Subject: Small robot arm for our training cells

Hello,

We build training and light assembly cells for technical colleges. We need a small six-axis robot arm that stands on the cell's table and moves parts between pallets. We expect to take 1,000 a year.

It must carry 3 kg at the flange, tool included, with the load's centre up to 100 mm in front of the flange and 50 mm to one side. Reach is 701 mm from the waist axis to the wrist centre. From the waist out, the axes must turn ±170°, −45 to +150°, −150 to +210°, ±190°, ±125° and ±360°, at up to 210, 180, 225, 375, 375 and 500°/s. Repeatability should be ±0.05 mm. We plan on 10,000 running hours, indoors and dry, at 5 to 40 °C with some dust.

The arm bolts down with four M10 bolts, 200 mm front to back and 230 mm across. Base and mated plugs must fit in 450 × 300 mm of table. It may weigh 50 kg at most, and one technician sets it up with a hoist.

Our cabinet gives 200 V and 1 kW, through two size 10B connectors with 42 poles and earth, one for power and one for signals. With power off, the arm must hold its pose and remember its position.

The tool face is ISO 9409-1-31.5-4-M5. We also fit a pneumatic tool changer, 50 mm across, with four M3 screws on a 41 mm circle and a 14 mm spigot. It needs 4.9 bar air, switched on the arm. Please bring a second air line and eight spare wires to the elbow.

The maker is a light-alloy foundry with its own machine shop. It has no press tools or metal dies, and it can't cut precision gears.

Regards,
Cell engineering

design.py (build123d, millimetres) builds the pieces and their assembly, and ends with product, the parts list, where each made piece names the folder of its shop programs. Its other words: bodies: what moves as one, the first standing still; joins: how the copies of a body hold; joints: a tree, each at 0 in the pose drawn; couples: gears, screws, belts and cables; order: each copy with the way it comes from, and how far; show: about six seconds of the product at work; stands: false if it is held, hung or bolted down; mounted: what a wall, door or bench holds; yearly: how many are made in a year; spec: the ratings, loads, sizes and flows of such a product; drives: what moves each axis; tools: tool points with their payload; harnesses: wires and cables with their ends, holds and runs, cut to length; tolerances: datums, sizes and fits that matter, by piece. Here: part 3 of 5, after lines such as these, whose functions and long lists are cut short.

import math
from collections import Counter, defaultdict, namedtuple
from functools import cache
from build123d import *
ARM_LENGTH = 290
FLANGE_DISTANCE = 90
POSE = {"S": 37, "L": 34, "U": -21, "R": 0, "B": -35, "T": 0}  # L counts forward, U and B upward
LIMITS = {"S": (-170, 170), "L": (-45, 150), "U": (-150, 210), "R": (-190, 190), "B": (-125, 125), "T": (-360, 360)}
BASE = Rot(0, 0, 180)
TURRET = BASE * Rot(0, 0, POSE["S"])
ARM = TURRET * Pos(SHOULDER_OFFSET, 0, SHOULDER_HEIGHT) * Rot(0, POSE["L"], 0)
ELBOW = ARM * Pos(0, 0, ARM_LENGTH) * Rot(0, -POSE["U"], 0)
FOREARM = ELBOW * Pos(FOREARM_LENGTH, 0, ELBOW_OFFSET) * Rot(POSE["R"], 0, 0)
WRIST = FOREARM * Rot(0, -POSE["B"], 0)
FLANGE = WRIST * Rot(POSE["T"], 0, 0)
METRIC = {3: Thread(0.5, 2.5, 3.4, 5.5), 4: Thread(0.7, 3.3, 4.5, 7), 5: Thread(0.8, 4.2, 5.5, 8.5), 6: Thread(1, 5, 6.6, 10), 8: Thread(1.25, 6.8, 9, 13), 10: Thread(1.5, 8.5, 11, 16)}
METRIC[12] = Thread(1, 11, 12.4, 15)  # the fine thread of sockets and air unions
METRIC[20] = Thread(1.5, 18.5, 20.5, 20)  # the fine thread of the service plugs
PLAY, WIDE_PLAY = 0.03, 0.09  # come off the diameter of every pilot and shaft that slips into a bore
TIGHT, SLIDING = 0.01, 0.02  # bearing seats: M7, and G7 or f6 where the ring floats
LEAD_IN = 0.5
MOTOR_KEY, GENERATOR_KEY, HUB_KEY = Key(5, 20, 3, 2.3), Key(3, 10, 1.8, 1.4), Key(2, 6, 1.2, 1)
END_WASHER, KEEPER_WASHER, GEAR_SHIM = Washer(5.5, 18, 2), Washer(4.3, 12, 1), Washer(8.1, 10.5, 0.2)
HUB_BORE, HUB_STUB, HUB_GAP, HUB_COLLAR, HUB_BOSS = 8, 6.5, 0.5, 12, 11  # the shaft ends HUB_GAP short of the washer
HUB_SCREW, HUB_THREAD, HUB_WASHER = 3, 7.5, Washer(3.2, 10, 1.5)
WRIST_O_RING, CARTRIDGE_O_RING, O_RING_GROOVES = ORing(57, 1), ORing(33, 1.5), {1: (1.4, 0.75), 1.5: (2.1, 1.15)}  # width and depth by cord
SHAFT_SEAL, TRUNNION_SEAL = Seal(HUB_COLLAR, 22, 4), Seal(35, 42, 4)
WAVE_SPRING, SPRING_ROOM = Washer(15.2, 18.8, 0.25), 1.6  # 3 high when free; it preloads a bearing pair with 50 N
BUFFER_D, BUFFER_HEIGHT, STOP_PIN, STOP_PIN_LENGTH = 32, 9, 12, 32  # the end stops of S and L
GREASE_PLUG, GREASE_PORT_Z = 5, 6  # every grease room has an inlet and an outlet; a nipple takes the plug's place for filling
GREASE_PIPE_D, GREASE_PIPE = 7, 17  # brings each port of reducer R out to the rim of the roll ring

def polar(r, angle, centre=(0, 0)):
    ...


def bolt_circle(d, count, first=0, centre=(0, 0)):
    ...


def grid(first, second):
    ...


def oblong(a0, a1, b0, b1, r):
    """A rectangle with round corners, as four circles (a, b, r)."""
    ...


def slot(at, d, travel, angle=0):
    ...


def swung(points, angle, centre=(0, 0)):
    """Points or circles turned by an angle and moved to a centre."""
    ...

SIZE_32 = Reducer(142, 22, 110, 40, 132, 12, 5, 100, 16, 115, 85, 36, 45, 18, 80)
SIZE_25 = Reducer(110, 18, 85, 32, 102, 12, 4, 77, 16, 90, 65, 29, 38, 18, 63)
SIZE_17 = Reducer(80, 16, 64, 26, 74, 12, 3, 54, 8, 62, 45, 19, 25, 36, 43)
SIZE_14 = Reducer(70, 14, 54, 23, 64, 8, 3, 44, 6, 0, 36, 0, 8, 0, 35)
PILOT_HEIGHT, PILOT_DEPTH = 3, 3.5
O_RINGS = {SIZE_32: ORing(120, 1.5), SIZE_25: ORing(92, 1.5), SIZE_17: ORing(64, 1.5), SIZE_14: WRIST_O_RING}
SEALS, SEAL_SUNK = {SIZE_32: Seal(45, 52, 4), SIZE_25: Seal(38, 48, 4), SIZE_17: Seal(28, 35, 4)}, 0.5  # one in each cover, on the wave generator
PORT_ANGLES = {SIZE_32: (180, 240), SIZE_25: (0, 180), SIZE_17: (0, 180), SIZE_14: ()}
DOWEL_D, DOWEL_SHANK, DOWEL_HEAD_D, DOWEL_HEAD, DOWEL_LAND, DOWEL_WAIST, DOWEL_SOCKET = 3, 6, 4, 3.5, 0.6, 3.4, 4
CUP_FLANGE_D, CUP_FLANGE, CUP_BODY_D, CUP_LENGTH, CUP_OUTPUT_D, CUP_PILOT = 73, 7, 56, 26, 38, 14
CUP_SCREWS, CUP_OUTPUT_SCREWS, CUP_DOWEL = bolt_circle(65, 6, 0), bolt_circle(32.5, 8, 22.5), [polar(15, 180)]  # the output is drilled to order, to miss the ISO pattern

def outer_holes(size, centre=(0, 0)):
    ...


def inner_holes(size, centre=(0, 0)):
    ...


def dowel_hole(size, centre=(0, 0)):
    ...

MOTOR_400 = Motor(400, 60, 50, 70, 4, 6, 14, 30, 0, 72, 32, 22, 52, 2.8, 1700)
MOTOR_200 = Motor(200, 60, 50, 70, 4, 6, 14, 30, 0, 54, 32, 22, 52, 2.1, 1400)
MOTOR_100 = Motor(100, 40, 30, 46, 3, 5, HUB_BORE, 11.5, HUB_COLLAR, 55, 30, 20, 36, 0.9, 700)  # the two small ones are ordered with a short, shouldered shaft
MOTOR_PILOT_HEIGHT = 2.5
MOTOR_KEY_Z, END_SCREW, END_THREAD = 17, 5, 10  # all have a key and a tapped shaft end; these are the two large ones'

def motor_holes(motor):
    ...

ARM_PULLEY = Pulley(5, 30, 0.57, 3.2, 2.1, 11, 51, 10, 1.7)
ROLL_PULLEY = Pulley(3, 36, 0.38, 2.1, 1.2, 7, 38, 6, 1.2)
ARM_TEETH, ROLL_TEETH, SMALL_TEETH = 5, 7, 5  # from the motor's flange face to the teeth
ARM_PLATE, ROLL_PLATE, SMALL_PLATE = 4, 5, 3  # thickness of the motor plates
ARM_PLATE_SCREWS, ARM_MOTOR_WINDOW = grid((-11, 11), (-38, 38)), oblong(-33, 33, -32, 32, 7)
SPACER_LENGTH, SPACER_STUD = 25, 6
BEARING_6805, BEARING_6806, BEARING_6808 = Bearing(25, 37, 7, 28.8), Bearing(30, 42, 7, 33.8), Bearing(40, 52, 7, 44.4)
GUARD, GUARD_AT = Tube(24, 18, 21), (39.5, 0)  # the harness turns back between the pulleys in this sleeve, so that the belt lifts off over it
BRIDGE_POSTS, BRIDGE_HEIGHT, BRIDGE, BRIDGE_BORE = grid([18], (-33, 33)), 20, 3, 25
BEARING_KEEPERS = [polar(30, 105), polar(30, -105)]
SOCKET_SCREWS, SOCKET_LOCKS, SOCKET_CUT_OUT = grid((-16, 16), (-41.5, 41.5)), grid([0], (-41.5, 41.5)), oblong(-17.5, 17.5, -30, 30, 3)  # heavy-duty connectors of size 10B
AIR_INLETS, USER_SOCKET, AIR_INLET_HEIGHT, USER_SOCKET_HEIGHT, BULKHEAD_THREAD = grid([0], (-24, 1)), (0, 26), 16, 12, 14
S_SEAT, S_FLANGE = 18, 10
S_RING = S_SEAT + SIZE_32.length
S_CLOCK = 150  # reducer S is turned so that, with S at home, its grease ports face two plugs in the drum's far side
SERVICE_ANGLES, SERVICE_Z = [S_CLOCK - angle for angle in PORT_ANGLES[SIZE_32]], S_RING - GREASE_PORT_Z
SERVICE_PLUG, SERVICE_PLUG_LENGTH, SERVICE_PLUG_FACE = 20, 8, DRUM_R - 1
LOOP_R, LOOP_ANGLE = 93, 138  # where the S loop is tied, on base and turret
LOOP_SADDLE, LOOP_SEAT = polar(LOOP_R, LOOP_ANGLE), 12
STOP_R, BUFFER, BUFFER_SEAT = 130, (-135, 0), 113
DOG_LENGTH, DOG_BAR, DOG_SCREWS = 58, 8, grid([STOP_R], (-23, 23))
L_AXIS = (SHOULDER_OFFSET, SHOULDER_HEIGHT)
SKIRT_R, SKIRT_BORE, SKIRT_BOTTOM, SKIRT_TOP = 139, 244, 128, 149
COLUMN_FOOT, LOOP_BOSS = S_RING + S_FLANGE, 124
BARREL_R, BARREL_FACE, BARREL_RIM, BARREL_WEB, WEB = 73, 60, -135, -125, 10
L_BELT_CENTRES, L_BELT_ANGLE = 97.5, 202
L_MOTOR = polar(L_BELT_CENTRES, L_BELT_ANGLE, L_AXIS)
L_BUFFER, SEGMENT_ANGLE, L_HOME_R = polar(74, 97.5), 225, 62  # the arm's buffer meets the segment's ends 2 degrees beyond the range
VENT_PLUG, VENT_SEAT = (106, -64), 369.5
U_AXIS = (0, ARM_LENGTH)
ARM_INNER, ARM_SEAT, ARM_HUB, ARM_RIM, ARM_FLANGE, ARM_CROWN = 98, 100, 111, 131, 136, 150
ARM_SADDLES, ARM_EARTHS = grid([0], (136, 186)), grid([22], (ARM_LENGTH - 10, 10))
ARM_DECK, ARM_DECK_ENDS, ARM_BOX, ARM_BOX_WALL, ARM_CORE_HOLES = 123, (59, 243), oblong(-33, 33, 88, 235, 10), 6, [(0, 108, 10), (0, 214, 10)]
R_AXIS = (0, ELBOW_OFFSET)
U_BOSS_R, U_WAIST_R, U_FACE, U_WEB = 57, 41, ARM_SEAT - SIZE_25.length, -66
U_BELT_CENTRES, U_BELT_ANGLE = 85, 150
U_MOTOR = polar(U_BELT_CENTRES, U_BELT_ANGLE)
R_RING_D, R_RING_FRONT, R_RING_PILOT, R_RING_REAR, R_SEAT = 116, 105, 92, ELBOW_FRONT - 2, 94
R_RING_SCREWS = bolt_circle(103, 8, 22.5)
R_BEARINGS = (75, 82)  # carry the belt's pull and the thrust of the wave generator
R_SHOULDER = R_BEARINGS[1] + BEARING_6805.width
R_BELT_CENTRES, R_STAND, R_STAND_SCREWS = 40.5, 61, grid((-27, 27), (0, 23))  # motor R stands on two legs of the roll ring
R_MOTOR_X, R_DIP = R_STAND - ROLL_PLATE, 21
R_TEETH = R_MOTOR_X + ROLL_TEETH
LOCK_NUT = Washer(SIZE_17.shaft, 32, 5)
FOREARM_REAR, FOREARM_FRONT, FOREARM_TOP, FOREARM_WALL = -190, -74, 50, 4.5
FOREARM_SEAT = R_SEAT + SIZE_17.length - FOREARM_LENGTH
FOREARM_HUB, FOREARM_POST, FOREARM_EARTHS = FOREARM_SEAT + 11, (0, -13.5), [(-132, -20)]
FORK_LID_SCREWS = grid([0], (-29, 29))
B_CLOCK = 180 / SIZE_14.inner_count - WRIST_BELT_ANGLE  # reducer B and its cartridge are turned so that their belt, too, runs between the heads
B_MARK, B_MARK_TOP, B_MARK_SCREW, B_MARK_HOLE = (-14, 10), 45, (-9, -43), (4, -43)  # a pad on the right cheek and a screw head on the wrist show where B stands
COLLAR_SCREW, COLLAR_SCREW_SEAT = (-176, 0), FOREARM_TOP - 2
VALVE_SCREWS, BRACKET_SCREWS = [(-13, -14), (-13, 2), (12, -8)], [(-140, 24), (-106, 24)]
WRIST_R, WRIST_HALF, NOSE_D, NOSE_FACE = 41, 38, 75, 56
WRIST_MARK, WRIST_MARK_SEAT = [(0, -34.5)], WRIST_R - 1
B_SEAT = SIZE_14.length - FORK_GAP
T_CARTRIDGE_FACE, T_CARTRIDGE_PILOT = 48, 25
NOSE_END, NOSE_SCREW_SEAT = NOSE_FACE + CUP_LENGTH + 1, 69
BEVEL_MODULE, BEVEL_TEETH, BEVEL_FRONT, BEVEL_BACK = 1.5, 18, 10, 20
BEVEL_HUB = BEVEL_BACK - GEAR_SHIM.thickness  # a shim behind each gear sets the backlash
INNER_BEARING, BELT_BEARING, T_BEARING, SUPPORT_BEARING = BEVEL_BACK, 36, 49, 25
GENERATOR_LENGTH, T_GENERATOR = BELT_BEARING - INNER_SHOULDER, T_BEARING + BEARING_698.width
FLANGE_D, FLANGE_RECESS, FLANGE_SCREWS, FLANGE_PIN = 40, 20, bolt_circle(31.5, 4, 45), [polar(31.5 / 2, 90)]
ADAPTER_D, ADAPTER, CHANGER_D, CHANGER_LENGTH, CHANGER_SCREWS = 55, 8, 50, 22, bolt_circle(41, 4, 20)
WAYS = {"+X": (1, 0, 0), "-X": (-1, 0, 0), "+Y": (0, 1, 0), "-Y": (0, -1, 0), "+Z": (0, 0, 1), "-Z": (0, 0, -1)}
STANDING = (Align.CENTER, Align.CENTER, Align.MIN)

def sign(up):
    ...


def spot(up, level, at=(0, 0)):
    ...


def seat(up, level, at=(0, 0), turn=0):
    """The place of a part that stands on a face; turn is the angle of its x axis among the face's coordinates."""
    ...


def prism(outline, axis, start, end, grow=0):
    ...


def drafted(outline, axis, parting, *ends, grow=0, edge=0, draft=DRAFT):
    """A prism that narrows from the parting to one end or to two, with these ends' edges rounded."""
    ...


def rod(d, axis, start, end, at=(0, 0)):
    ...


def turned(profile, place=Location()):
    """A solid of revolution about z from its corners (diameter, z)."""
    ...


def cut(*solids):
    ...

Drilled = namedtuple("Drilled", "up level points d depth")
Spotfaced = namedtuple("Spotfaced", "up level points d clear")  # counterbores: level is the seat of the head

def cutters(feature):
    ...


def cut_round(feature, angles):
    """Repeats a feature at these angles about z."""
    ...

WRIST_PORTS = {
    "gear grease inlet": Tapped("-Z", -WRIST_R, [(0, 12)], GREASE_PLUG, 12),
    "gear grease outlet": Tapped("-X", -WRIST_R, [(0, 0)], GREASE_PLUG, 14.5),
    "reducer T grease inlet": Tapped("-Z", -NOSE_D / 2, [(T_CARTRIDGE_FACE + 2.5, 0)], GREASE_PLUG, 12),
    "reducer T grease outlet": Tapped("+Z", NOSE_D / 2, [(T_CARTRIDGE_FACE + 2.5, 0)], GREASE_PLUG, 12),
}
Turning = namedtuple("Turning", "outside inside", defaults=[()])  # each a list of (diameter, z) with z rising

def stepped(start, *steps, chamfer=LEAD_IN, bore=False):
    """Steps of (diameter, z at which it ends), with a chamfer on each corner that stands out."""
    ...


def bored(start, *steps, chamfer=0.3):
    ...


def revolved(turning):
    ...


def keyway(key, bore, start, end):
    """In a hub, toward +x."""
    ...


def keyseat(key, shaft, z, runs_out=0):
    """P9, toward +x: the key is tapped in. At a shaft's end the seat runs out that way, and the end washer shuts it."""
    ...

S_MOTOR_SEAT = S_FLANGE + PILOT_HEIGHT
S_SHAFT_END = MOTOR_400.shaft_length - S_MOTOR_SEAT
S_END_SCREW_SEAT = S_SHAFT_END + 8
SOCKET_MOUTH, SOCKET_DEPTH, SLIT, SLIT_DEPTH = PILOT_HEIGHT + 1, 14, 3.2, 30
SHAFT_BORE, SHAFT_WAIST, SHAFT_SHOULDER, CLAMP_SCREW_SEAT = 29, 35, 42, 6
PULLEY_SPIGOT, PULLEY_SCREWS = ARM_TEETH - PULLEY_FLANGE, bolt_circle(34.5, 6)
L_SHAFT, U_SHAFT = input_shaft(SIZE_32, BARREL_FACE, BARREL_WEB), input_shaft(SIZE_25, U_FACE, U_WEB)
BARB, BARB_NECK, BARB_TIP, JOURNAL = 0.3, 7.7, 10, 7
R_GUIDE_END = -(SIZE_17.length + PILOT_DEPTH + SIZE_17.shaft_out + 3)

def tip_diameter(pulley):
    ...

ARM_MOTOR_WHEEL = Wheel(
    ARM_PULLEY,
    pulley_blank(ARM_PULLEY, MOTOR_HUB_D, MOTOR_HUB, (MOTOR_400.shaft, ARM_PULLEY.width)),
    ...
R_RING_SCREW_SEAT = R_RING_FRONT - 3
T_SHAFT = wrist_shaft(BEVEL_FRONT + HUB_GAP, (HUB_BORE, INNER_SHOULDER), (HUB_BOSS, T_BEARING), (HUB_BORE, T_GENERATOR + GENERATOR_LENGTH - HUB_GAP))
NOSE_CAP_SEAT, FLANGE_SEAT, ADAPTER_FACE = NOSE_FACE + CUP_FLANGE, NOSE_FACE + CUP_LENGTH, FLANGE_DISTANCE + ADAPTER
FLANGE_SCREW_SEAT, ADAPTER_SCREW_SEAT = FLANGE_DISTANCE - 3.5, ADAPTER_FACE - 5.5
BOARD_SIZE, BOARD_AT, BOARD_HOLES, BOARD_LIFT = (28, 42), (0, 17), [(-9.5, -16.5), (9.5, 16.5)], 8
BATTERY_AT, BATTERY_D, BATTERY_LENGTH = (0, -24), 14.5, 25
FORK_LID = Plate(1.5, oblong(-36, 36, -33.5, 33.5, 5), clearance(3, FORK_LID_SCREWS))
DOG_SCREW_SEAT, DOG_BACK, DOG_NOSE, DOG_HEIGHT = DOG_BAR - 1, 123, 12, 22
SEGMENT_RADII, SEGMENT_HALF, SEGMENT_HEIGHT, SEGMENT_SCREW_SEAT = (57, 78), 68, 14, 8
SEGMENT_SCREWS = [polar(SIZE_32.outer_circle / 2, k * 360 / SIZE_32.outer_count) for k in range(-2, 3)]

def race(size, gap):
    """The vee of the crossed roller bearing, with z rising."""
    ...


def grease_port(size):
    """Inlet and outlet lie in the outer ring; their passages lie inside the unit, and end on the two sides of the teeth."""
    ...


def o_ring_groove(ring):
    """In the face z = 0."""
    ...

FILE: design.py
def seal_seats(size):
    """Their floors, in the input and in the output cover."""
    depth = SEALS[size].width + SEAL_SUNK
    return depth - PILOT_HEIGHT, size.length + PILOT_HEIGHT - depth


def make_flexspline(size):
    """The hat, with the bearing's outer ring and the input cover; size 14 has no cover."""
    hat = [(size.spline + 0.1, 2), (size.cup + 1.2, 2), (size.cup + 1.2, size.length - 4.5), (size.cup, size.length - 4.5)]
    cover = [(size.cup, 1), (size.spline - 2, 1), (size.spline - 2, 0)]
    if size.pilot:
        seal, pilot = SEALS[size], size.pilot - PLAY
        bore = bored(-PILOT_HEIGHT, (seal.outer, seal_seats(size)[0]), (seal.bore + 1, 5), chamfer=0.2)
        cover = [(size.cup, 0), (seal.outer + 5, 0), (seal.outer + 5, 5), *reversed(bore), (pilot - 1, -PILOT_HEIGHT), (pilot, LEAD_IN - PILOT_HEIGHT), (pilot, 0)]
    outer = size.outer - PLAY
    with BuildPart() as part:
        add(turned([*cover, (outer - 1, 0), (outer, LEAD_IN), (outer, size.ring), (size.spline + 0.1, size.ring), *reversed(race(size, 0.1)), *hat]))
        cut(*cutters(Drilled("+Z", size.ring, outer_holes(size), METRIC[size.screw].clear, size.ring)))
        if size.pilot:
            cut_round(grease_port(size), PORT_ANGLES[size])
        o_ring_groove(O_RINGS[size])
    return part.part


def make_circular_spline(size):
    """The toothed ring, with the bearing's inner ring and the output cover."""
    top, pilot = size.length + PILOT_HEIGHT, size.out_pilot - PLAY
    cover = [(size.out_pilot + 2 * LEAD_IN, size.length), (size.out_pilot, size.length - LEAD_IN), (size.out_pilot, size.length - 4)]
    if size.pilot:
        bore = bored(size.length - 4, (SEALS[size].bore + 1, seal_seats(size)[1]), (SEALS[size].outer, top), chamfer=0.2)
        cover = [(pilot, size.length), (pilot, top - LEAD_IN), (pilot - 1, top), *reversed(bore)]
    teeth = [(size.cup + 1.4, size.length - 4), (size.cup + 1.4, size.ring), (size.cup + 3, size.ring), (size.cup + 3, 3)]
    with BuildPart() as part:
        add(turned([(size.spline, 3), *race(size, 0), (size.spline, size.length), *cover, *teeth]))
        cut(*cutters(Drilled("+Z", size.length, inner_holes(size), size.screw, 2 * size.screw + 3)))
        if size.pilot:
            cut(*cutters(Drilled("+Z", size.length, dowel_hole(size), DOWEL_HEAD_D, DOWEL_SOCKET)))
    return part.part


R_KEY_Z = R_TEETH + ROLL_PULLEY.width - R_SEAT - 1


def make_wave_generator(size, motor=None):
    """The plug with its thin bearing: on a hollow shaft, or on a keyed hub that a screw draws against the end of the motor's shaft."""
    journal, top = SEALS[size].bore - PLAY, size.length + PILOT_HEIGHT - 1
    low, bore = (-PILOT_HEIGHT - 4, 0) if motor else (-size.shaft_out, size.bore)
    bearing_seat = [(size.shaft - PLAY, R_SHOULDER - R_SEAT)] if size is SIZE_17 else []
    steps = [*bearing_seat, (journal, 6), (journal + 4, size.ring - 1), (size.cup - 0.1, size.length - 5), (journal, top)]
    with BuildPart() as part:
        add(revolved(Turning(stepped(low, *steps, chamfer=0.3), [(bore, low), (bore, top)])))
        if motor:
            cut(rod(motor.shaft, "Z", low, S_SHAFT_END), rod(METRIC[END_SCREW].clear, "Z", S_SHAFT_END, top), rod(10, "Z", S_END_SCREW_SEAT, top))
            keyway(MOTOR_KEY, motor.shaft, low, S_SHAFT_END)
        elif size is SIZE_17:
            cut(*cutters(keyseat(HUB_KEY, size.shaft, R_KEY_Z)))
        else:
            cut(*cutters(keyseat(GENERATOR_KEY, size.shaft, low + SOCKET_DEPTH / 2)))
    return part.part


def make_wrist_generator(boss):
    """Size 14, with a keyway. A boss at each end bears on an inner ring or a washer."""
    steps = [(boss, 1), (16, 2), (SIZE_14.cup - 0.1, GENERATOR_LENGTH - 1), (HUB_BOSS, GENERATOR_LENGTH)]
    with BuildPart() as part:
        add(revolved(Turning(stepped(0, *steps, chamfer=0.2), bored(0, (HUB_BORE, GENERATOR_LENGTH)))))
        keyway(HUB_KEY, HUB_BORE, 0, GENERATOR_LENGTH)
    return part.part


def cup_race(gap):
    return [(CUP_OUTPUT_D + gap, 18), (CUP_OUTPUT_D + 5 + gap, 20.5), (CUP_OUTPUT_D + gap, 23)]


def make_cup_housing():
    body, top = CUP_BODY_D - PLAY, CUP_LENGTH - 1
    inside = [(36.4, -2.5), (36.4, 9), (CUP_OUTPUT_D + 0.1, 9), *cup_race(0.1), (CUP_OUTPUT_D + 0.1, top)]
    with BuildPart() as part:
        add(revolved(Turning(stepped(-2.5, (body, 0), (CUP_FLANGE_D, CUP_FLANGE), (body, top)), inside)))
        cut(*cutters(Drilled("+Z", CUP_FLANGE, CUP_SCREWS, METRIC[4].clear, CUP_FLANGE)))
        o_ring_groove(WRIST_O_RING)
    return part.part


def make_cup_output():
    outside = [(SIZE_14.cup, 0), (36.2, 0), (36.2, 14), (CUP_OUTPUT_D, 14), *cup_race(0), (CUP_OUTPUT_D, CUP_LENGTH)]
    with BuildPart() as part:
        add(turned([*outside, (CUP_PILOT, CUP_LENGTH), (CUP_PILOT, CUP_LENGTH - 3), (0, CUP_LENGTH - 3), (0, 14), (SIZE_14.cup, 14)]))
        cut(*cutters(Drilled("+Z", CUP_LENGTH, CUP_OUTPUT_SCREWS, 3, 7)), *cutters(Drilled("+Z", CUP_LENGTH, CUP_DOWEL, DOWEL_HEAD_D, DOWEL_SOCKET)))
    return part.part


def motor_length(motor):
    return motor.stator + motor.brake + motor.encoder


def motor_sockets(motor):
    """Mouth and way out of the power and of the encoder socket: at the tail of the 100 W motor, on the side of the others."""
    if motor is MOTOR_100:
        return [((x, 6, -motor_length(motor)), (0, 0, -1)) for x in (-8, 8)]
    return [((motor.square / 2, 0, -z), (1, 0, 0)) for z in (motor.stator + motor.brake / 2, motor.stator + motor.brake + 7)]


def socket_block(motor, which):
    (x, _, z), (sideways, _, _) = motor_sockets(motor)[which]
    if sideways:
        with Locations((x, 0, z)):
            Box(6, 14, 10, align=(Align.MAX, Align.CENTER, Align.CENTER))


def make_motor_stator(motor):
    half, can = motor.square / 2, motor.square / 2 + 0.6
    with BuildPart() as part:
        add(prism(oblong(-half, half, -half, half, 3), "Z", -motor.stator, 0))
        cut(*[prism(swung([(motor.circle / 2, 0, motor.screw + 0.5), (motor.circle / 2 + 8, 0, 8)], 45 + 90 * k), "Z", -motor.stator, -motor.flange) for k in range(4)])
        add(rod(motor.pilot - PLAY, "Z", 0, MOTOR_PILOT_HEIGHT))
        cut(*cutters(Drilled("+Z", 0, motor_holes(motor), METRIC[motor.screw].clear, motor.flange)))
        cut(rod(motor.shaft + 0.05, "Z", -motor.stator, MOTOR_PILOT_HEIGHT), rod(can, "Z", 7 - motor.stator, -9))
        if motor.shoulder:
            cut(rod(motor.shoulder + 0.08, "Z", -9, MOTOR_PILOT_HEIGHT))
    return part.part

def make_motor_rotor(motor):
    """Shaft, magnet drum, brake disc and code disc."""
    shaft, brake, code = motor.shaft - PLAY, -motor.stator - 6, -motor.stator - motor.brake - 6
    steps = [(motor.can - 14, code + 1), (shaft, brake), (motor.can - 12, brake + 3), (shaft, 7.1 - motor.stator), (motor.square / 2, -9.1)]
    shoulder = [(motor.shoulder, motor.shaft_length - HUB_STUB)] if motor.shoulder else []
    with BuildPart() as part:
        add(revolved(Turning(stepped(code, *steps, *shoulder, (shaft, motor.shaft_length), chamfer=0.3))))
        if motor.shoulder:
            cut(*cutters(keyseat(HUB_KEY, motor.shaft, motor.shaft_length - HUB_KEY.length / 2, 1)))
            cut(rod(HUB_SCREW, "Z", motor.shaft_length - HUB_THREAD, motor.shaft_length))
        else:
            cut(*cutters(keyseat(MOTOR_KEY, motor.shaft, MOTOR_KEY_Z)))
            cut(rod(END_SCREW, "Z", motor.shaft_length - END_THREAD, motor.shaft_length))
    return part.part


def make_motor_brake(motor):
    low = -motor.stator - motor.brake
    with BuildPart() as part:
        add(rod(motor.can, "Z", low, -motor.stator))
        socket_block(motor, 0)
        cut(rod(motor.shaft + 2, "Z", low, -motor.stator), rod(motor.can - 10, "Z", -motor.stator - 6.3, -motor.stator))
    return part.part


def make_motor_encoder(motor):
    top = -motor.stator - motor.brake
    with BuildPart() as part:
        add(rod(motor.can, "Z", -motor_length(motor), top))
        socket_block(motor, 1)
        cut(rod(motor.can - 12, "Z", top - 8, top))
    return part.part


def make_belt(pulley, centres):
    """Drawn as its back, which lies on the tips of both pulleys"""
    run = [(0, 0, tip_diameter(pulley) / 2), (centres, 0, tip_diameter(pulley) / 2)]
    with BuildPart() as belt:
        add(prism(run, "Z", 0, pulley.belt, pulley.back))
        cut(prism(run, "Z", 0, pulley.belt))
    return belt.part


def make_mitre_gear():
    """The apex of its cones is the origin."""
    pitch, m = BEVEL_MODULE * BEVEL_TEETH / 2, BEVEL_MODULE
    rise, toe = m * math.sqrt(0.5), 0.72
    heel = Plane((pitch, 0, pitch), x_dir=(0, 1, 0), z_dir=(-1, 0, -1))
    flank = [(0.55 * m, -1.25 * m), (0.62 * m, -0.7 * m), (0.83 * m, 0), (1.1 * m, 0.6 * m), (1.5 * m, 1.25 * m)]
    gap = [heel.from_local_coords(p) for p in flank + [(-x, y) for x, y in reversed(flank)]]
    blank = [(HUB_BORE, BEVEL_FRONT), (2 * (2 * toe * pitch - BEVEL_FRONT), BEVEL_FRONT), (2 * toe * (pitch + rise), toe * (pitch - rise)), (2 * (pitch + rise), pitch - rise), (22, 2 * pitch - 11), (18, 2 * pitch - 11), (18, BEVEL_BACK - 0.7), (HUB_BOSS, BEVEL_BACK - 0.7), (HUB_BOSS, BEVEL_HUB), (HUB_BORE, BEVEL_HUB)]
    with BuildPart() as gear:
        add(turned(blank))
        with PolarLocations(0, BEVEL_TEETH):
            cut(Solid.make_loft([Wire.make_polygon([p * share for p in gap]) for share in (0.6, 1.1)], ruled=True))
        keyway(HUB_KEY, HUB_BORE, BEVEL_FRONT, BEVEL_HUB)
    return gear.part


def make_bearing_ring(bearing, outer):
    d, w = bearing.split + 0.1 * outer, bearing.width
    track = [(d, 0), (d, w / 2 - 0.8), (d + 1.6, w / 2), (d, w / 2 + 0.8), (d, w)]
    return revolved(Turning(stepped(0, (bearing.outer, w), chamfer=0.3), track) if outer else Turning(track, bored(0, (bearing.bore, w), chamfer=0.2)))


def hexagon(across_flats, start, end):
    return Solid.extrude(Face(Wire.make_polygon([(*at, start) for at in bolt_circle(across_flats / math.cos(math.pi / 6), 6)])), (0, 0, end - start))


def make_screw(standard, d, length):
    tip = min(0.12 * d, 0.6)
    shank = [(0, -length), (d - 2 * tip, -length), (d, tip - length), (d, 0)]
    wide = METRIC[d].head
    head, key = {
        "ISO4762": ([(wide, 0), (wide, 0.9 * d), (0.9 * wide, d), (0, d)], {3: 2.5, 4: 3, 5: 4, 6: 5}),
        "ISO7380": ([(1.9 * d, 0), (1.9 * d, 0.08 * d), (1.72 * d, 0.22 * d), (0.9 * d, 0.55 * d), (0, 0.55 * d)], {3: 2, 4: 2.5, 5: 3}),
        "ISO4026": ([(0, 0)], {3: 1.5, 4: 2, 5: 2.5}),
    }[standard]
    with BuildPart() as screw:
        add(turned(shank + head))
        cut(hexagon(key[d], head[-1][1] - 0.45 * d, head[-1][1]))
    return screw.part


def make_dowel(d, length):
    return revolved(Turning(stepped(0, (d, length), chamfer=d / 10)))


def make_diamond_pin():
    """The shank lies below z = 0; the head is relieved toward +x and -x."""
    tip = DOWEL_HEAD_D / 2 * DOWEL_WAIST / (DOWEL_WAIST - DOWEL_LAND)
    with BuildPart() as pin:
        with BuildSketch():
            Circle(DOWEL_D / 2 + TIGHT)
        extrude(amount=-DOWEL_SHANK)
        with BuildSketch():
            Circle((DOWEL_HEAD_D - PLAY) / 2)
        extrude(amount=DOWEL_HEAD)
        rims = pin.edges().filter_by(GeomType.CIRCLE).sort_by(Axis.Z)
        chamfer([rims[0], rims[-1]], 0.4)
        with BuildSketch():
            Circle(DOWEL_HEAD_D)
            Polygon((DOWEL_WAIST / 2, 0), (0, tip), (-DOWEL_WAIST / 2, 0), (0, -tip), align=None, mode=Mode.SUBTRACT)
        extrude(amount=DOWEL_HEAD, mode=Mode.SUBTRACT)
    return pin.part


def make_key(key):
    return prism(slot((0, 0), key.side, (key.length - key.side) / 2, 90), "Z", 0, key.side)


def make_washer(washer):
    return turned([(washer.bore, 0), (washer.outer, 0), (washer.outer, washer.thickness), (washer.bore, washer.thickness)])


def make_o_ring(ring):
    return Solid.make_torus((ring.bore + ring.cord) / 2, ring.cord / 2)


def make_lip_seal(seal):
    """Its open side, z = 0, faces the grease. Lip and rim are drawn free."""
    bore, rim, back = seal.bore, seal.outer + 0.1, seal.width
    lip = [(bore + 1.2, back), (bore - 0.3, 1.1), (bore + 0.7, 0.5), (bore + 1.6, 0.9), (bore + 2.6, back - 1)]
    return turned([(rim - 0.6, 0), (rim, 0.6), (rim, back), *lip, (rim - 2.2, back - 1), (rim - 2.2, 0)])


def make_wave_spring():
    """Three waves, drawn 0.1 into the shoulder and 0.1 into the bearing's outer ring."""
    middle = (SPRING_ROOM - WAVE_SPRING.thickness) / 2
    rims = [Edge.make_spline([(*polar(d / 2, angle), middle + (middle + 0.1) * math.cos(math.radians(3 * angle))) for angle in range(0, 360, 10)], periodic=True) for d in WAVE_SPRING[:2]]
    return Solid.extrude(Face.make_surface_from_curves(*rims), (0, 0, WAVE_SPRING.thickness))


def make_lock_nut():
    with BuildPart() as nut:
        add(revolved(Turning(stepped(0, (LOCK_NUT.outer, LOCK_NUT.thickness)), bored(0, (LOCK_NUT.bore, LOCK_NUT.thickness)))))
        with PolarLocations(LOCK_NUT.outer / 2, 4):
            Box(3, 4, LOCK_NUT.thickness, align=STANDING, mode=Mode.SUBTRACT)
    return nut.part


def make_grease_pipe():
    """The key that screws it in reaches through the thread of its plug."""
    with BuildPart() as pipe:
        add(revolved(Turning(stepped(-GREASE_PLUG, (GREASE_PLUG, 0), (GREASE_PIPE_D, GREASE_PIPE), chamfer=0.3))))
        cut(rod(2, "Z", -GREASE_PLUG, GREASE_PIPE), hexagon(3, GREASE_PIPE - 11, GREASE_PIPE), rod(GREASE_PLUG, "Z", GREASE_PIPE - GREASE_PLUG - 2, GREASE_PIPE))
    return pipe.part


def make_service_plug():
    with BuildPart() as part:
        add(revolved(Turning(stepped(-SERVICE_PLUG_LENGTH, (SERVICE_PLUG, 0), chamfer=0.8))))
        cut(hexagon(10, -5, 0))
    return part.part


def make_spacer(length):
    with BuildPart() as spacer:
        add(hexagon(7, 0, length))
        add(rod(4, "Z", -SPACER_STUD, 0))
        cut(rod(4, "Z", length - 10, length))
    return spacer.part


SADDLE_HEIGHT, SADDLE_FLOOR = 7.5, 2


def make_tie_saddle():
    with BuildPart() as saddle:
        add(prism(oblong(-8, 8, -7, 7, 2), "Z", 0, SADDLE_HEIGHT))
        cut(rod(METRIC[4].clear, "Z", 0, SADDLE_FLOOR), rod(8.5, "Z", SADDLE_FLOOR, SADDLE_HEIGHT), prism(oblong(-3.5, 3.5, 4.3, SADDLE_HEIGHT - 1.5, 0.3), "Y", -8, 8))
    return saddle.part


def make_home_plug():
    """Closes the hole for the pin that sets axis U to its home."""
    with BuildPart() as part:
        add(revolved(Turning(stepped(-8, (6, 0), (17, 3.5), chamfer=0.8))))
        cut(prism(oblong(-0.9, 0.9, 1.7, 5, 0.2), "X", -9, 9))
    return part.part


def make_buffer():
    return revolved(Turning(stepped(0, (BUFFER_D, BUFFER_HEIGHT), chamfer=1), bored(0, (STOP_PIN - 0.4, BUFFER_HEIGHT))))  # stretched onto its pin


HOUSING_HEIGHT, HOOD_HEIGHT, HOOD_HALF, HOOD_EAR, GLAND_HEIGHT = 26, 46, 21.5, 10, 22
INSERT, EARS = oblong(-17, 17, -28, 28, 3), [(*at, 5) for at in SOCKET_LOCKS]


def make_socket_housing():
    """Bulkhead housing with its contact insert. The hood is locked by a screw at each end, as the niche has no room for side levers"""
    with BuildPart() as part:
        add(prism(oblong(-HOOD_HALF, HOOD_HALF, -46.5, 46.5, 4), "Z", 0, 4))
        add([prism(oblong(1 - HOOD_HALF, HOOD_HALF - 1, -35, 35, 5), "Z", 4, HOUSING_HEIGHT), prism(EARS, "Z", 4, HOUSING_HEIGHT, -0.5)])
        add(prism(INSERT, "Z", -5, HOUSING_HEIGHT + 8))
        cut(*cutters(Drilled("+Z", 4, SOCKET_SCREWS, METRIC[4].clear, 4)), *cutters(Drilled("+Z", HOUSING_HEIGHT, SOCKET_LOCKS, 4, 12)))
    return part.part


def make_plug_hood():
    with BuildPart() as part:
        add(drafted(oblong(-HOOD_HALF, HOOD_HALF, -36.5, 36.5, 7), "Z", 0, HOOD_HEIGHT, edge=3))
        add(prism(EARS, "Z", 0, HOOD_EAR))
        cut(prism(INSERT, "Z", 0, 8.2, 0.1), *cutters(Drilled("+Z", HOOD_EAR, SOCKET_LOCKS, METRIC[4].clear, HOOD_EAR)))
        cut(rod(25, "Z", HOOD_HEIGHT - 10, HOOD_HEIGHT))
    return part.part


def make_gland():
    """Drawn as one with the length of cable that it grips"""
    with BuildPart() as part:
        add(turned([(0, -7), (25, -7), (25, GLAND_HEIGHT - 3), (21, GLAND_HEIGHT), (0, GLAND_HEIGHT)]))
        add([hexagon(29, 0, 4), hexagon(29, 8, 17)])
    return part.part


def make_bulkhead(d, height):
    """A socket or union that goes through a plate on an M12 x 1 thread."""
    with BuildPart() as part:
        add([hexagon(15, 0, 5), rod(12, "Z", -BULKHEAD_THREAD, 0), rod(d, "Z", 5, height)])
        cut(rod(4, "Z", -BULKHEAD_THREAD, height))
    return part.part


def make_panel_nut():
    with BuildPart() as nut:
        add(hexagon(15, 0, 4))
        cut(rod(12, "Z", 0, 4))
    return nut.part


BATTERY_LIFT, CLIP_FLOOR, CLIP_BORE = 14, 1.5, 14


def make_battery_clip():
    """Drawn free: the cell spreads its jaws."""
    with BuildPart() as clip:
        add([rod(9, "Z", 0, 7.5), rod(CLIP_BORE + 3, "Y", -6, 6, (0, BATTERY_LIFT))])
        cut(rod(CLIP_BORE, "Y", -7, 7, (0, BATTERY_LIFT)), prism(oblong(-6, 6, -8, 8, 1), "Z", BATTERY_LIFT, 30), prism(oblong(-10, 10, -8, 8, 1), "Z", BATTERY_LIFT + 5, 30))
        cut(rod(METRIC[3].clear, "Z", 0, CLIP_FLOOR), rod(6.5, "Z", CLIP_FLOOR, 10))
    return clip.part


def make_battery():
    return revolved(Turning(stepped(-BATTERY_LENGTH / 2, (BATTERY_D, BATTERY_LENGTH / 2))))


def make_standoff():
    return turned([(3, 0), (4.2, 0), (4.2, BOARD_LIFT), (3, BOARD_LIFT)])


VALVE_HALF, VALVE_HEIGHT, VALVE_PORTS, VALVE_PORT_FACE = 26, 27, grid((2, 14), [5]), -52
VALVE_SUPPLY, VALVE_SOCKET = (-12, 19.5), (-12, 10.5)  # in its underside


def make_valve_body():
    """On its sub-base, whose two outlets lie under the right coil."""
    with BuildPart() as part:
        add([prism(oblong(-20, 20, -VALVE_HALF, VALVE_HALF, 1), "Z", 0, VALVE_HEIGHT), prism(oblong(-20, 20, VALVE_PORT_FACE, 0, 1), "Z", 0, 10)])
        cut(*cutters(Drilled("+Z", VALVE_HEIGHT, VALVE_SCREWS, METRIC[3].clear, VALVE_HEIGHT)), *cutters(Drilled("-Y", VALVE_PORT_FACE, VALVE_PORTS, 5, 6)))
        cut(*cutters(Drilled("-Z", 0, [VALVE_SUPPLY], 5, 6)))
    return part.part


def make_valve_coil():
    with BuildPart() as part:
        add(prism(oblong(-20, 20, 10.5, VALVE_HEIGHT + 1, 2), "Y", VALVE_HALF, VALVE_HALF + 16))
        add(prism(oblong(-17, 17, 10.5, VALVE_HEIGHT + 2, 3), "Y", VALVE_HALF + 16, VALVE_HALF + 40))
        add(prism(oblong(-9, 9, 12, VALVE_HEIGHT - 2, 2), "Y", VALVE_HALF + 40, VALVE_HALF + 46))
    return part.part


FITTING_HEIGHT = 15


def make_fitting():
    with BuildPart() as part:
        add([hexagon(8, 0, 4), turned([(0, -4), (5, -4), (5, 4), (8, 4), (8, 12), (6, 12), (6, 13), (9.5, 13), (9.5, FITTING_HEIGHT), (0, FITTING_HEIGHT)])])
        cut(rod(2, "Z", -4, 4), rod(4, "Z", 4, FITTING_HEIGHT))
    return part.part


ELBOW_FITTING_MOUTH = (11, 0, 7.5)


def make_elbow_fitting():
    x, _, z = ELBOW_FITTING_MOUTH
    with BuildPart() as part:
        add([hexagon(8, 0, 2.5), rod(5, "Z", -4, 0), rod(7, "Z", 2.5, z), rod(8, "X", -4.5, x, (0, z))])
        cut(rod(2, "Z", -4, z), rod(4, "X", -2, x, (0, z)))
    return part.part


CHANGER_PORTS, CHANGER_PORT_Z = (0, 40, 170, 230, 270, 315), 12  # the first two lock and unlock it


def make_tool_changer():
    with BuildPart() as part:
        add(revolved(Turning(stepped(-2, (CUP_PILOT - PLAY, 0), (CHANGER_D, CHANGER_LENGTH), (24, CHANGER_LENGTH + 13), chamfer=0.8))))
        cut(*cutters(Drilled("+Z", CHANGER_LENGTH, CHANGER_SCREWS, METRIC[3].clear, CHANGER_LENGTH)), *cutters(Spotfaced("+Z", CHANGER_LENGTH - 3.5, CHANGER_SCREWS, 6, 4)))
        for angle in CHANGER_PORTS:
            with Locations(Rot(0, 0, angle)):
                cut(rod(5, "X", CHANGER_D / 2 - 7, CHANGER_D / 2, (0, CHANGER_PORT_Z)), rod(10, "X", CHANGER_D / 2 - 1, CHANGER_D, (0, CHANGER_PORT_Z)))
        with Locations([(*at, CHANGER_LENGTH + 8) for at in bolt_circle(22, 6, 30)]):
            Sphere(2.5)
    return part.part


# ================================================================ assembly
# Putting the robot together, from the base out, records each copy's place and body, the joins and the steps.
# The earth screws are locked by contact washers, all other threads by threadlocker, which also seals them. The covers bed on liquid gasket,
# and reducers and mitre gears run in strain wave grease; none of the three is drawn
PLACES, BODIES, SCREWS = defaultdict(list), defaultdict(list), {}
JOINS, JOINTS, COUPLES, DRIVES, MOTORS, GROUPS = [], [], [], {}, {}, []
SCREW_NAMES = {"ISO4762": "Cap screw", "ISO7380": "Button screw", "ISO4026": "Set screw"}


def point(frame, at=(0, 0, 0)):
    return [round(v, 4) for v in (frame * Pos(Vector(at))).position]


def way(frame, along):
    return [round(v, 7) for v in (frame * Pos(Vector(WAYS.get(along, along)))).position - frame.position]


def fit(piece, body, place):
    PLACES[piece].append(place)
    BODIES[body].append(f"{piece}-{len(PLACES[piece])}")
    return BODIES[body][-1]


def put(copies, frame=None, along="+Z", travel=40):
    step = {"put": [copies] if isinstance(copies, str) else copies}
    return step if frame is None else {**step, "from": way(frame, along), "travel": travel}


def group(name, *steps):
    GROUPS.append({"group": name, "steps": list(steps)})
    return "@" + name


def join(first, second, how="press"):
    JOINS.append([first, second, how])
    return first


def screw(d, length, body, place, standard="ISO4762"):
    name = f"{SCREW_NAMES[standard]} M{d}x{length}"
    SCREWS[name] = (standard, d, length)
    return fit(name, body, place)


def screws(d, length, body, frame, up, level, points, standard="ISO4762"):
    return put([screw(d, length, body, frame * seat(up, level, at), standard) for at in points], frame, up, length + 2)


def set_screw(d, length, body, frame, flat, z):
    """Its tip bears on a flat that looks toward the frame's +x."""
    return put(screw(d, length, body, frame * seat("+X", flat + length, (0, z)), "ISO4026"), frame, "+X", length + 8)


def hinge(name, on, moves, frame, axis):
    joint = {"name": name, "type": "hinge", "on": on, "moves": moves, "at": point(frame), "axis": way(frame, axis)}
    JOINTS.append({**joint, "range": [limit - POSE[name] for limit in LIMITS[name]]} if name in LIMITS else joint)


def bearing(number, place, housing, housing_body, shaft, shaft_body, inner="press"):
    """A ring floats where its housing or its shaft is None."""
    rings = [fit(f"Bearing {number} outer ring", housing_body, place), fit(f"Bearing {number} inner ring", shaft_body, place)]
    for ring, holder, how in zip(rings, (housing, shaft), ("press", inner)):
        if holder:
            join(ring, holder, how)
    return rings


def lip_seal(seal, housing, body, place):
    return put(join(fit(f"Lip seal {seal.bore}", body, place), housing), place, "+Z", 50)


def o_ring(ring, body, place):
    """Into its groove in the underside of a flange."""
    return put(fit(f"O-ring {ring.bore}", body, place * Pos(0, 0, O_RING_GROOVES[ring.cord][1] / 2)), place, "-Z")


def fit_key(key, shaft, d, body, frame, z, travel=10):
    """Into the seat that looks toward the frame's +x."""
    return put(join(fit(f"Key {key.side}x{key.length}", body, frame * seat("+X", d / 2 - key.sunk, (0, z))), shaft), frame, "+X", travel)


def end_screw(body, place):
    """On the hub's face at the place's origin."""
    return [put(fit("Hub washer", body, place), place, "+Z", 10), screws(HUB_SCREW, 8, body, place, "+Z", HUB_WASHER.thickness, [(0, 0)], "ISO7380")]


def keyed_pulley(pulley, shaft, body, frame, end):
    """Onto the stub that ends at this z."""
    return [fit_key(HUB_KEY, shaft, HUB_BORE, body, frame, end - HUB_KEY.length / 2), put(pulley, frame), *end_screw(body, frame * Pos(0, 0, end + HUB_GAP))]


def mouth_of(hole):
    return seat(hole.up, hole.level, hole.points[0])


def grease_plugs(body, mouths, height=0):
    return [put(fit("Grease plug", body, mouth * Pos(0, 0, height)), mouth, "+Z", 10) for mouth in mouths]


def reducer_ports(size, place=Location()):
    return [place * Rot(0, 0, angle) * mouth_of(grease_port(size)) for angle in PORT_ANGLES[size]]


def buffer(link, body, place):
    pin = join(fit("Stop pin", body, place * Pos(0, 0, BUFFER_HEIGHT - STOP_PIN_LENGTH)), link)
    return [put(pin, place), put(join(fit("Stop buffer", body, place), pin), place)]


def diamond_pin(link, body, face, at):
    """Pressed into the link's seat for a reducer, with its lands square to the line from the pilot."""
    return put(join(fit("Diamond pin", body, face * Pos(*at)), link), face, "+Z", 20)


def servo(axis, motor, body, place):
    parts = [fit(f"Motor {motor.watts} W {part}", f"{axis} rotor" if part == "rotor" else body, place) for part in ("stator", "rotor", "brake", "encoder")]
    hinge(f"{axis} rotor", body, f"{axis} rotor", place, "+Z")
    DRIVES[axis], MOTORS[axis] = parts[:2], (motor, place, parts)
    return parts


def motor_screws(motor, length, body, place):
    return screws(motor.screw, length, body, place, "-Z", -motor.flange, motor_holes(motor))


def reducer(axis, size, number, place, bodies, ratio, generator, clock=0, plugged=True):
    """A hat-type unit with its seals. bodies: those of flexspline, circular spline and wave generator; clock turns the outer ring."""
    ring = place * Rot(0, 0, clock)
    parts = [fit(*part) for part in zip((f"Reducer {number} flexspline", f"Reducer {number} circular spline", generator), bodies, (ring, place, place))]
    COUPLES.append({"follows": bodies[2], "drive": axis, "ratio": ratio, "between": [parts[2], parts[1]], "unit": True})
    seals = [lip_seal(SEALS[size], cover, body, place * seat(up, floor)) for cover, body, up, floor in zip(parts, bodies, ("-Z", "+Z"), seal_seats(size))]
    plugs = grease_plugs(bodies[0], reducer_ports(size, ring)) if plugged else []
    return [put(parts), *seals, *plugs, o_ring(O_RINGS[size], bodies[0], place)]


def belt(axis, piece, body, place, driven, driving, shaft):
    """Slipped over the pulleys with the motor slid in, then tensioned in the slots of its plate."""
    copy = fit(piece, body, place * Pos(0, 0, 0.5))
    COUPLES.append({"follows": f"{axis} rotor", "drive": shaft, "between": [driving, driven], "belt": copy})
    return {"put": [copy], "in_place": "threaded"}  # an endless belt that is flexed over the flanges


def lid(piece, body, frame, up, level, at, thickness, points, length=8):
    return [put(fit(piece, body, frame * seat(up, level, at)), frame, up, 30), screws(4, length, body, frame, up, level + sign(up) * thickness, swung(points, 0, at), "ISO7380")]


def saddle(body, place):
    return [put(fit("Tie saddle", body, place), place, "+Z", 20), screws(4, 8, body, place, "+Z", SADDLE_FLOOR, [(0, 0)], "ISO7380")]


def build_base():
    steps = [put(fit("Base", "base", BASE)), *saddle("base", BASE * seat("+Z", LOOP_SEAT, LOOP_SADDLE, LOOP_ANGLE + 90))]
    for angle in SERVICE_ANGLES:
        place = BASE * Rot(0, 0, angle) * seat("+X", SERVICE_PLUG_FACE, (0, SERVICE_Z))
        steps.append(put(fit("Service plug", "base", place), place, "+Z", 15))
    steps.append(diamond_pin("Base-1", "base", BASE * seat("+Z", S_SEAT), *dowel_hole(SIZE_32)))
    return [*steps, *buffer("Base-1", "base", BASE * seat("+Z", BUFFER_SEAT, BUFFER))]


def build_s_joint():
    hinge("S", "base", "turret", TURRET * Pos(0, 0, S_RING - 10), "+Z")
    unit, motor = TURRET * seat("-Z", S_RING), TURRET * seat("-Z", S_RING + S_MOTOR_SEAT, turn=90)
    parts = servo("S", MOTOR_400, "turret", motor)
    keyed_motor = group("S motor", put(parts), fit_key(MOTOR_KEY, parts[1], MOTOR_400.shaft, "S rotor", motor, MOTOR_KEY_Z))
    drive = group(
        "S drive",
        *reducer("S", SIZE_32, 32, unit, ("turret", "base", "S rotor"), 121, "Reducer 32 wave generator with hub", clock=-S_CLOCK),
        put(fit("S motor flange", "turret", TURRET * Pos(0, 0, S_RING)), TURRET),
        put(keyed_motor, TURRET),
        motor_screws(MOTOR_400, 14, "turret", motor),
        screws(END_SCREW, 16, "S rotor", unit, "+Z", S_END_SCREW_SEAT, [(0, 0)]),
    )
    PLACES["Reducer 32 wave generator with hub"][0] = TURRET * seat("-Z", S_RING, turn=90)
    follow_output(TURRET, BASE, "Reducer 32 circular spline")
    dog = TURRET * seat("-Z", SKIRT_BOTTOM + DOG_BAR)
    turret = group(
        "turret",
        put(fit("Turret", "turret", TURRET)),
        *saddle("turret", TURRET * seat("-Z", LOOP_BOSS, LOOP_SADDLE, LOOP_ANGLE + 90)),
        put(fit("Stop dog", "turret", dog), dog),
        screws(6, 16, "turret", dog, "+Z", DOG_SCREW_SEAT, DOG_SCREWS),
        put(drive, TURRET, "-Z", 140),
        screws(5, 40, "turret", unit, "+Z", SIZE_32.ring, outer_holes(SIZE_32)),
    )
    return [put(turret, BASE, "+Z", 130), screws(5, 20, "base", BASE, "-Z", 6, inner_holes(SIZE_32))]


def follow_output(frame, output, spline):
    """Turns the circular spline that was fitted last from its housing's frame to the driven link's."""
    PLACES[spline][-1] = output * frame.inverse() * PLACES[spline][-1]


L_WALL, U_WALL = TURRET * seat("-Y", BARREL_WEB, L_AXIS, L_BELT_ANGLE), ELBOW * seat("-Y", U_WEB, turn=U_BELT_ANGLE)


def arm_drive(axis, housing, body, frame, at, face, web, size, number, shaft, ratio, motor, motor_at, angle, sockets, ring_screws, belt_piece):
    """L and U are built alike: a hollow reducer in the near wall, its long input shaft, and a belt from the motor on the far wall.

    The shaft runs in the wave generator's bearing and in a fixed one beside the pulley. Every hub between brake and reducer is keyed or bolted.
    """
    fast, rotor = f"{axis} input", f"{axis} rotor"
    unit, mouth, wall = frame * seat("+Y", face, at), frame * seat("-Y", face - SOCKET_MOUTH, at), frame * seat("-Y", web, at)
    hinge(fast, body, fast, wall, "-Z")
    generator = f"Reducer {number} hollow wave generator"
    shaft_copy = join(fit(f"{axis} input shaft", fast, mouth), f"{generator}-1", "clamp")
    gearing = group(
        f"{axis} reducer",
        *reducer(axis, size, number, unit, (body, "lower arm", fast), ratio, generator),
        fit_key(GENERATOR_KEY, f"{generator}-1", size.shaft, fast, mouth, SOCKET_DEPTH / 2),
        put(shaft_copy, mouth),
        screws(4, 16, fast, mouth, "+Y", CLAMP_SCREW_SEAT, shaft.features["clamp threads"].points),
    )
    plate, place = frame * seat("-Y", web, motor_at, angle), frame * seat("-Y", web, motor_at, angle + sockets)
    outboard, inboard = place * seat("-Z", ARM_TEETH + ARM_PULLEY.width), wall * Pos(0, 0, ARM_TEETH)
    driving, driven, parts = fit("Arm motor pulley", rotor, outboard), fit("Arm shaft pulley", fast, inboard), servo(axis, motor, body, place)
    drive = group(
        f"{axis} motor",
        put(parts),
        put(fit("Arm motor plate", body, plate), plate),
        motor_screws(motor, 10, body, place),
        fit_key(MOTOR_KEY, parts[1], motor.shaft, rotor, place, MOTOR_KEY_Z),
        put(driving, place),
        put(fit("End washer", rotor, place * Pos(0, 0, motor.shaft_length)), place),
        screws(END_SCREW, 10, rotor, place, "+Z", motor.shaft_length + END_WASHER.thickness, [(0, 0)]),
        set_screw(4, 6, rotor, outboard, motor.shaft / 2 - MOTOR_KEY.sunk + MOTOR_KEY.side, ARM_MOTOR_WHEEL.thread.z),
    )
    keepers = swung(BEARING_KEEPERS, angle, at)
    return [
        put(gearing, unit, "+Z", face - web + 60),
        screws(size.screw, {5: 30, 4: 25}[size.screw], body, frame, "+Y", face + size.ring, ring_screws),
        put(bearing(6808, wall * Pos(0, 0, -BEARING_6808.width), housing, body, shaft_copy, fast), wall),  # by a sleeve that bears on both rings
        put([fit("Keeper washer", body, frame * seat("-Y", web, keeper)) for keeper in keepers], wall),
        screws(4, 8, body, frame, "-Y", web - KEEPER_WASHER.thickness, keepers, "ISO7380"),
        put(driven, wall),
        screws(3, 20, fast, inboard, "+Z", ARM_PULLEY.width, PULLEY_SCREWS),
        put(drive, wall, "+Z", 150),
        belt(axis, belt_piece, body, frame * seat("-Y", web - ARM_TEETH, at, angle), driven, driving, fast),
        screws(4, 12, body, plate, "+Z", ARM_PLATE, ARM_PLATE_SCREWS),
    ]


def cable_bridge(housing, body, wall):
    """Goes on once the guide tube stands through the pulley."""
    return [
        put(join(fit("Cable guard", body, wall * seat("+Z", 0, GUARD_AT, 180)), housing), wall),
        put([fit("Bridge spacer", body, wall * Pos(*at)) for at in BRIDGE_POSTS], wall),
        put(fit("Cable bridge", body, wall * seat("-Z", BRIDGE_HEIGHT + BRIDGE)), wall),
        screws(4, 8, body, wall, "+Z", BRIDGE_HEIGHT + BRIDGE, BRIDGE_POSTS, "ISO7380"),
    ]


def build_l_joint():
    hinge("L", "turret", "lower arm", ARM * Pos(0, BARREL_FACE + 12, 0), "+Y")
    segment, covered = TURRET * seat("+Y", BARREL_FACE + SIZE_32.ring, L_AXIS, SEGMENT_ANGLE), swung(SEGMENT_SCREWS, SEGMENT_ANGLE, L_AXIS)
    ring_screws = [at for at in outer_holes(SIZE_32, L_AXIS) if all(math.dist(at, other) > 1 for other in covered)]
    steps = arm_drive("L", "Turret-1", "turret", TURRET, L_AXIS, BARREL_FACE, BARREL_WEB, SIZE_32, 32, L_SHAFT, 121, MOTOR_400, L_MOTOR, L_BELT_ANGLE, 0, ring_screws, "Belt 345-5M")
    steps += [put(fit("Stop segment", "turret", segment), segment), screws(5, 40, "turret", segment, "+Z", SEGMENT_SCREW_SEAT, SEGMENT_SCREWS)]
    follow_output(TURRET * Pos(spot("Y", 0, L_AXIS)), ARM, "Reducer 32 circular spline")
    arm = fit("Lower arm", "lower arm", ARM)
    tubes = [join(fit(f"{axis} guide tube", "lower arm", ARM * seat("+Y", ARM_SEAT + PILOT_DEPTH, at)), arm, "snap") for axis, at in (("L", (0, 0)), ("U", U_AXIS))]
    link = group(
        "lower arm",
        put(arm),
        *[diamond_pin(arm, "lower arm", ARM * seat("-Y", ARM_SEAT, at), *dowel_hole(size)) for size, at in ((SIZE_32, (0, 0)), (SIZE_25, U_AXIS))],
        *buffer(arm, "lower arm", ARM * seat("-Y", ARM_INNER, L_BUFFER)),
        put(tubes, ARM, "-Y", 20),
        *[step for at in ARM_SADDLES for step in saddle("lower arm", ARM * seat("+Y", ARM_DECK, at, 90))],
    )
    return [
        *steps,
        screws(5, 6, "turret", TURRET, "+Z", VENT_SEAT, [VENT_PLUG], "ISO7380"),
        put(link, ARM, "+Y", 290),
        screws(5, 20, "lower arm", ARM, "+Y", ARM_HUB, inner_holes(SIZE_32)),
        *cable_bridge("Turret-1", "turret", L_WALL),
    ]


def build_r_drive():
    """Built and tensioned on its ring; it goes in low, to pass the motor under the front wall, and is lifted onto its pilot."""
    axis = ELBOW * seat("+X", 0, R_AXIS)
    unit, place = axis * Pos(0, 0, R_SEAT), axis * Pos(0, R_BELT_CENTRES, R_MOTOR_X)
    hinge("R", "elbow", "forearm", unit, "+Z")
    hinge("R input", "elbow", "R input", unit, "+Z")
    teeth, nut, generator = axis * Pos(0, 0, R_TEETH), axis * seat("-Z", R_TEETH), "Reducer 17 hollow wave generator"
    driven, driving = fit("Roll shaft pulley", "R input", teeth * seat("-Z", ROLL_PULLEY.width)), fit("Roll motor pulley", "R rotor", place * Pos(0, 0, ROLL_TEETH))
    gearing = group("R reducer", *reducer("R", SIZE_17, 17, unit, ("elbow", "forearm", "R input"), 81, generator, plugged=False))
    parts = servo("R", MOTOR_100, "elbow", place)
    motor = group(
        "R motor",
        put(parts),
        put(fit("Roll motor plate", "elbow", place), axis),
        motor_screws(MOTOR_100, 10, "elbow", place),
        *keyed_pulley(driving, parts[1], "R rotor", place, MOTOR_100.shaft_length),
    )
    ring, ports = fit("Roll ring", "elbow", axis), reducer_ports(SIZE_17, unit)
    drive = group(
        "R drive",
        put(ring),
        # The generator's shaft slides into the inner rings with retaining compound.
        *[put(bearing(6805, axis * Pos(0, 0, z), ring, "elbow", f"{generator}-1", "R input", inner="glue"), axis) for z in R_BEARINGS],
        put(fit("Roll bearing keeper", "elbow", axis), axis),
        put(gearing, axis, "+Z", 60),
        screws(3, 22, "elbow", unit, "+Z", SIZE_17.ring, outer_holes(SIZE_17)),
        *[put(fit("Grease pipe", "elbow", port), port, "+Z", 30) for port in ports],
        *grease_plugs("elbow", ports, GREASE_PIPE),
        fit_key(HUB_KEY, f"{generator}-1", SIZE_17.shaft, "R input", unit, R_KEY_Z, travel=4),
        put(driven, axis, "-Z"),
        put(fit("Lock nut", "R input", nut), nut),
        put(motor, axis, "-Z"),
        belt("R", "Belt 189-3M", "elbow", teeth * Rot(0, 0, 90), driven, driving, "R input"),
        put([fit("Keeper washer", "elbow", axis * seat("-Z", R_MOTOR_X, at)) for at in R_STAND_SCREWS], axis, "-Z", 10),
        screws(4, 14, "elbow", axis, "-Z", R_MOTOR_X - KEEPER_WASHER.thickness, R_STAND_SCREWS),
    )
    return [{"put": [drive], "path": [way(ELBOW, move) for move in ((2.3, 0, 0), (0, 0, -R_DIP), (155, 0, 0))]}, screws(4, 20, "elbow", axis, "+Z", R_RING_SCREW_SEAT, R_RING_SCREWS)]

def build_u_joint():
    hinge("U", "lower arm", "elbow", ELBOW * Pos(0, U_FACE + 10, 0), "-Y")
    housing = fit("Elbow housing", "elbow", ELBOW)
    steps = arm_drive("U", housing, "elbow", ELBOW, (0, 0), U_FACE, U_WEB, SIZE_25, 25, U_SHAFT, 121, MOTOR_200, U_MOTOR, U_BELT_ANGLE, -90, outer_holes(SIZE_25), "Belt 320-5M")
    follow_output(ELBOW, ARM * Pos(0, 0, ARM_LENGTH), "Reducer 25 circular spline")
    elbow = group("elbow", put(housing), *build_r_drive(), *steps)
    return [put(elbow, ARM, "-Y", 220), screws(4, 20, "lower arm", ARM, "+Y", ARM_HUB, inner_holes(SIZE_25, U_AXIS)), *cable_bridge(housing, "elbow", U_WALL)]


def build_forearm():
    forearm = fit("Forearm", "forearm", FOREARM)
    place = FOREARM * seat("+X", FOREARM_SEAT + PILOT_DEPTH)
    tube = join(fit("R guide tube", "forearm", place), forearm)
    mouths = [place * seat("-Z", R_GUIDE_END), place * seat("+Z", BARB_TIP)]
    guide = group("R guide", put(tube), *[put(join(fit("Guide bush", "forearm", mouth), tube), mouth, "+Z", 10) for mouth in mouths])
    pin = diamond_pin(forearm, "forearm", FOREARM * seat("-X", FOREARM_SEAT), *dowel_hole(SIZE_17))
    return [
        put(group("forearm", put(forearm), pin, put(guide, FOREARM, "-X", 30)), FOREARM, "+X", 80),
        screws(3, 16, "forearm", FOREARM, "+X", FOREARM_HUB, inner_holes(SIZE_17)),
        put(fit("Spacer", "forearm", FOREARM * seat("+X", FOREARM_HUB, FOREARM_POST)), FOREARM, "+X", 100),
        put(fit("Fork lid", "forearm", FOREARM * seat("+X", FOREARM_FRONT)), FOREARM, "+X", 120),
        screws(3, 8, "forearm", FOREARM, "+X", FOREARM_FRONT + FORK_LID.thickness, FORK_LID_SCREWS),
        screws(5, 6, "forearm", FOREARM, "+Z", COLLAR_SCREW_SEAT, [COLLAR_SCREW], "ISO7380"),
        screws(3, 5, "forearm", FOREARM, "+Z", B_MARK_TOP, [B_MARK_SCREW], "ISO7380"),
    ]


def wave_spring(body, frame, z, along):
    return put(fit("Wave spring", body, frame * Pos(0, 0, z)), frame, along, 30)


def build_wrist():
    axis, tool, right, left = WRIST * seat("+X", 0), FLANGE * seat("+X", 0), WRIST * seat("-Y", 0), WRIST * seat("+Y", 0)
    face, nose, hat = axis * Pos(0, 0, T_CARTRIDGE_FACE), axis * Pos(0, 0, NOSE_FACE), WRIST * seat("-Y", B_SEAT)
    hinge("B", "forearm", "wrist", WRIST, "-Y")
    hinge("T", "wrist", "flange", axis * Pos(0, 0, FLANGE_SEAT), "+Z")
    hinge("T input", "wrist", "T input", face, "+Z")
    body, housing = fit("Wrist body", "wrist", WRIST), fit("T cartridge", "wrist", axis)
    shaft, plug = fit("T input shaft", "T input", axis), fit("Reducer T wave generator", "T input", axis * Pos(0, 0, T_GENERATOR))
    spindle = group(
        "T shaft",
        put(housing),
        put(bearing(698, axis * Pos(0, 0, INNER_BEARING), housing, "wrist", shaft, "T input"), axis, "-Z", 10),
        put(shaft, axis, "+Z", 50),
        wave_spring("wrist", axis, T_BEARING - SPRING_ROOM, "+Z"),
        put(bearing(698, axis * Pos(0, 0, T_BEARING), None, "wrist", shaft, "T input"), axis),
        put(fit("Gear shim", "T input", axis * Pos(0, 0, BEVEL_HUB)), axis, "-Z"),
        *[fit_key(HUB_KEY, shaft, HUB_BORE, "T input", axis, z) for z in T_SHAFT.keys],
        put(plug, axis),
        *end_screw("T input", axis * Pos(0, 0, T_GENERATOR + GENERATOR_LENGTH)),
    )
    gear = [put(fit("Mitre gear", "T input", axis)), *end_screw("T input", axis * seat("-Z", BEVEL_FRONT))]
    cup = [fit("Reducer T circular spline", "wrist", nose), fit("Reducer T flexspline", "flange", tool * Pos(0, 0, NOSE_FACE))]
    unit = [fit("Reducer 14 flexspline", "wrist", hat), fit("Reducer 14 circular spline", "forearm", FOREARM * seat("-Y", B_SEAT, turn=B_CLOCK))]
    COUPLES.append({"follows": "T input", "drive": "T", "ratio": -50, "between": [plug, cup[1]], "unit": True})
    flange = fit("Tool flange", "flange", tool)
    pinned_flange = group(
        "tool flange",
        put(flange),
        diamond_pin(flange, "flange", tool * seat("-Z", FLANGE_SEAT), *CUP_DOWEL),
        put(join(fit("Dowel 5x12", "flange", tool * Pos(*FLANGE_PIN[0], FLANGE_DISTANCE - 7)), flange), tool),
    )
    wrist = group(
        "wrist",
        put(body),
        put(bearing(6806, left * Pos(0, 0, SUPPORT_BEARING), body, "wrist", None, "forearm"), left),
        lip_seal(TRUNNION_SEAL, body, "wrist", left * Pos(0, 0, WRIST_HALF - TRUNNION_SEAL.width)),
        put(spindle, axis, "+Z", 60),
        screws(3, 8, "wrist", face, "+Z", 0, inner_holes(SIZE_14)),
        *[{"put": step["put"], "path": [way(WRIST, (-14, 0, 0)), way(WRIST, (0, -60, 0))]} for step in gear],  # through the open right side
        put(group("T reducer", put(cup), o_ring(WRIST_O_RING, "wrist", nose)), axis),
        put(fit("Nose cap", "wrist", axis), axis),
        screws(4, 20, "wrist", axis, "+Z", NOSE_SCREW_SEAT, CUP_SCREWS),
        put(pinned_flange, tool),
        screws(3, 10, "flange", tool, "+Z", FLANGE_SCREW_SEAT, CUP_OUTPUT_SCREWS),
        put(join(fit("B bearing plate", "wrist", right), body), right),
        wave_spring("wrist", right, INNER_BEARING - SPRING_ROOM, "+Z"),
        put(group("B reducer", put(unit), o_ring(WRIST_O_RING, "wrist", hat)), hat),
        screws(3, 20, "wrist", hat, "+Z", SIZE_14.ring, outer_holes(SIZE_14)),
        *grease_plugs("wrist", [WRIST * mouth_of(port) for port in WRIST_PORTS.values()], -0.5),
        screws(3, 5, "wrist", WRIST, "+Z", WRIST_MARK_SEAT, WRIST_MARK, "ISO7380"),
    )
    return [put(wrist, FOREARM, "+X", 100)]
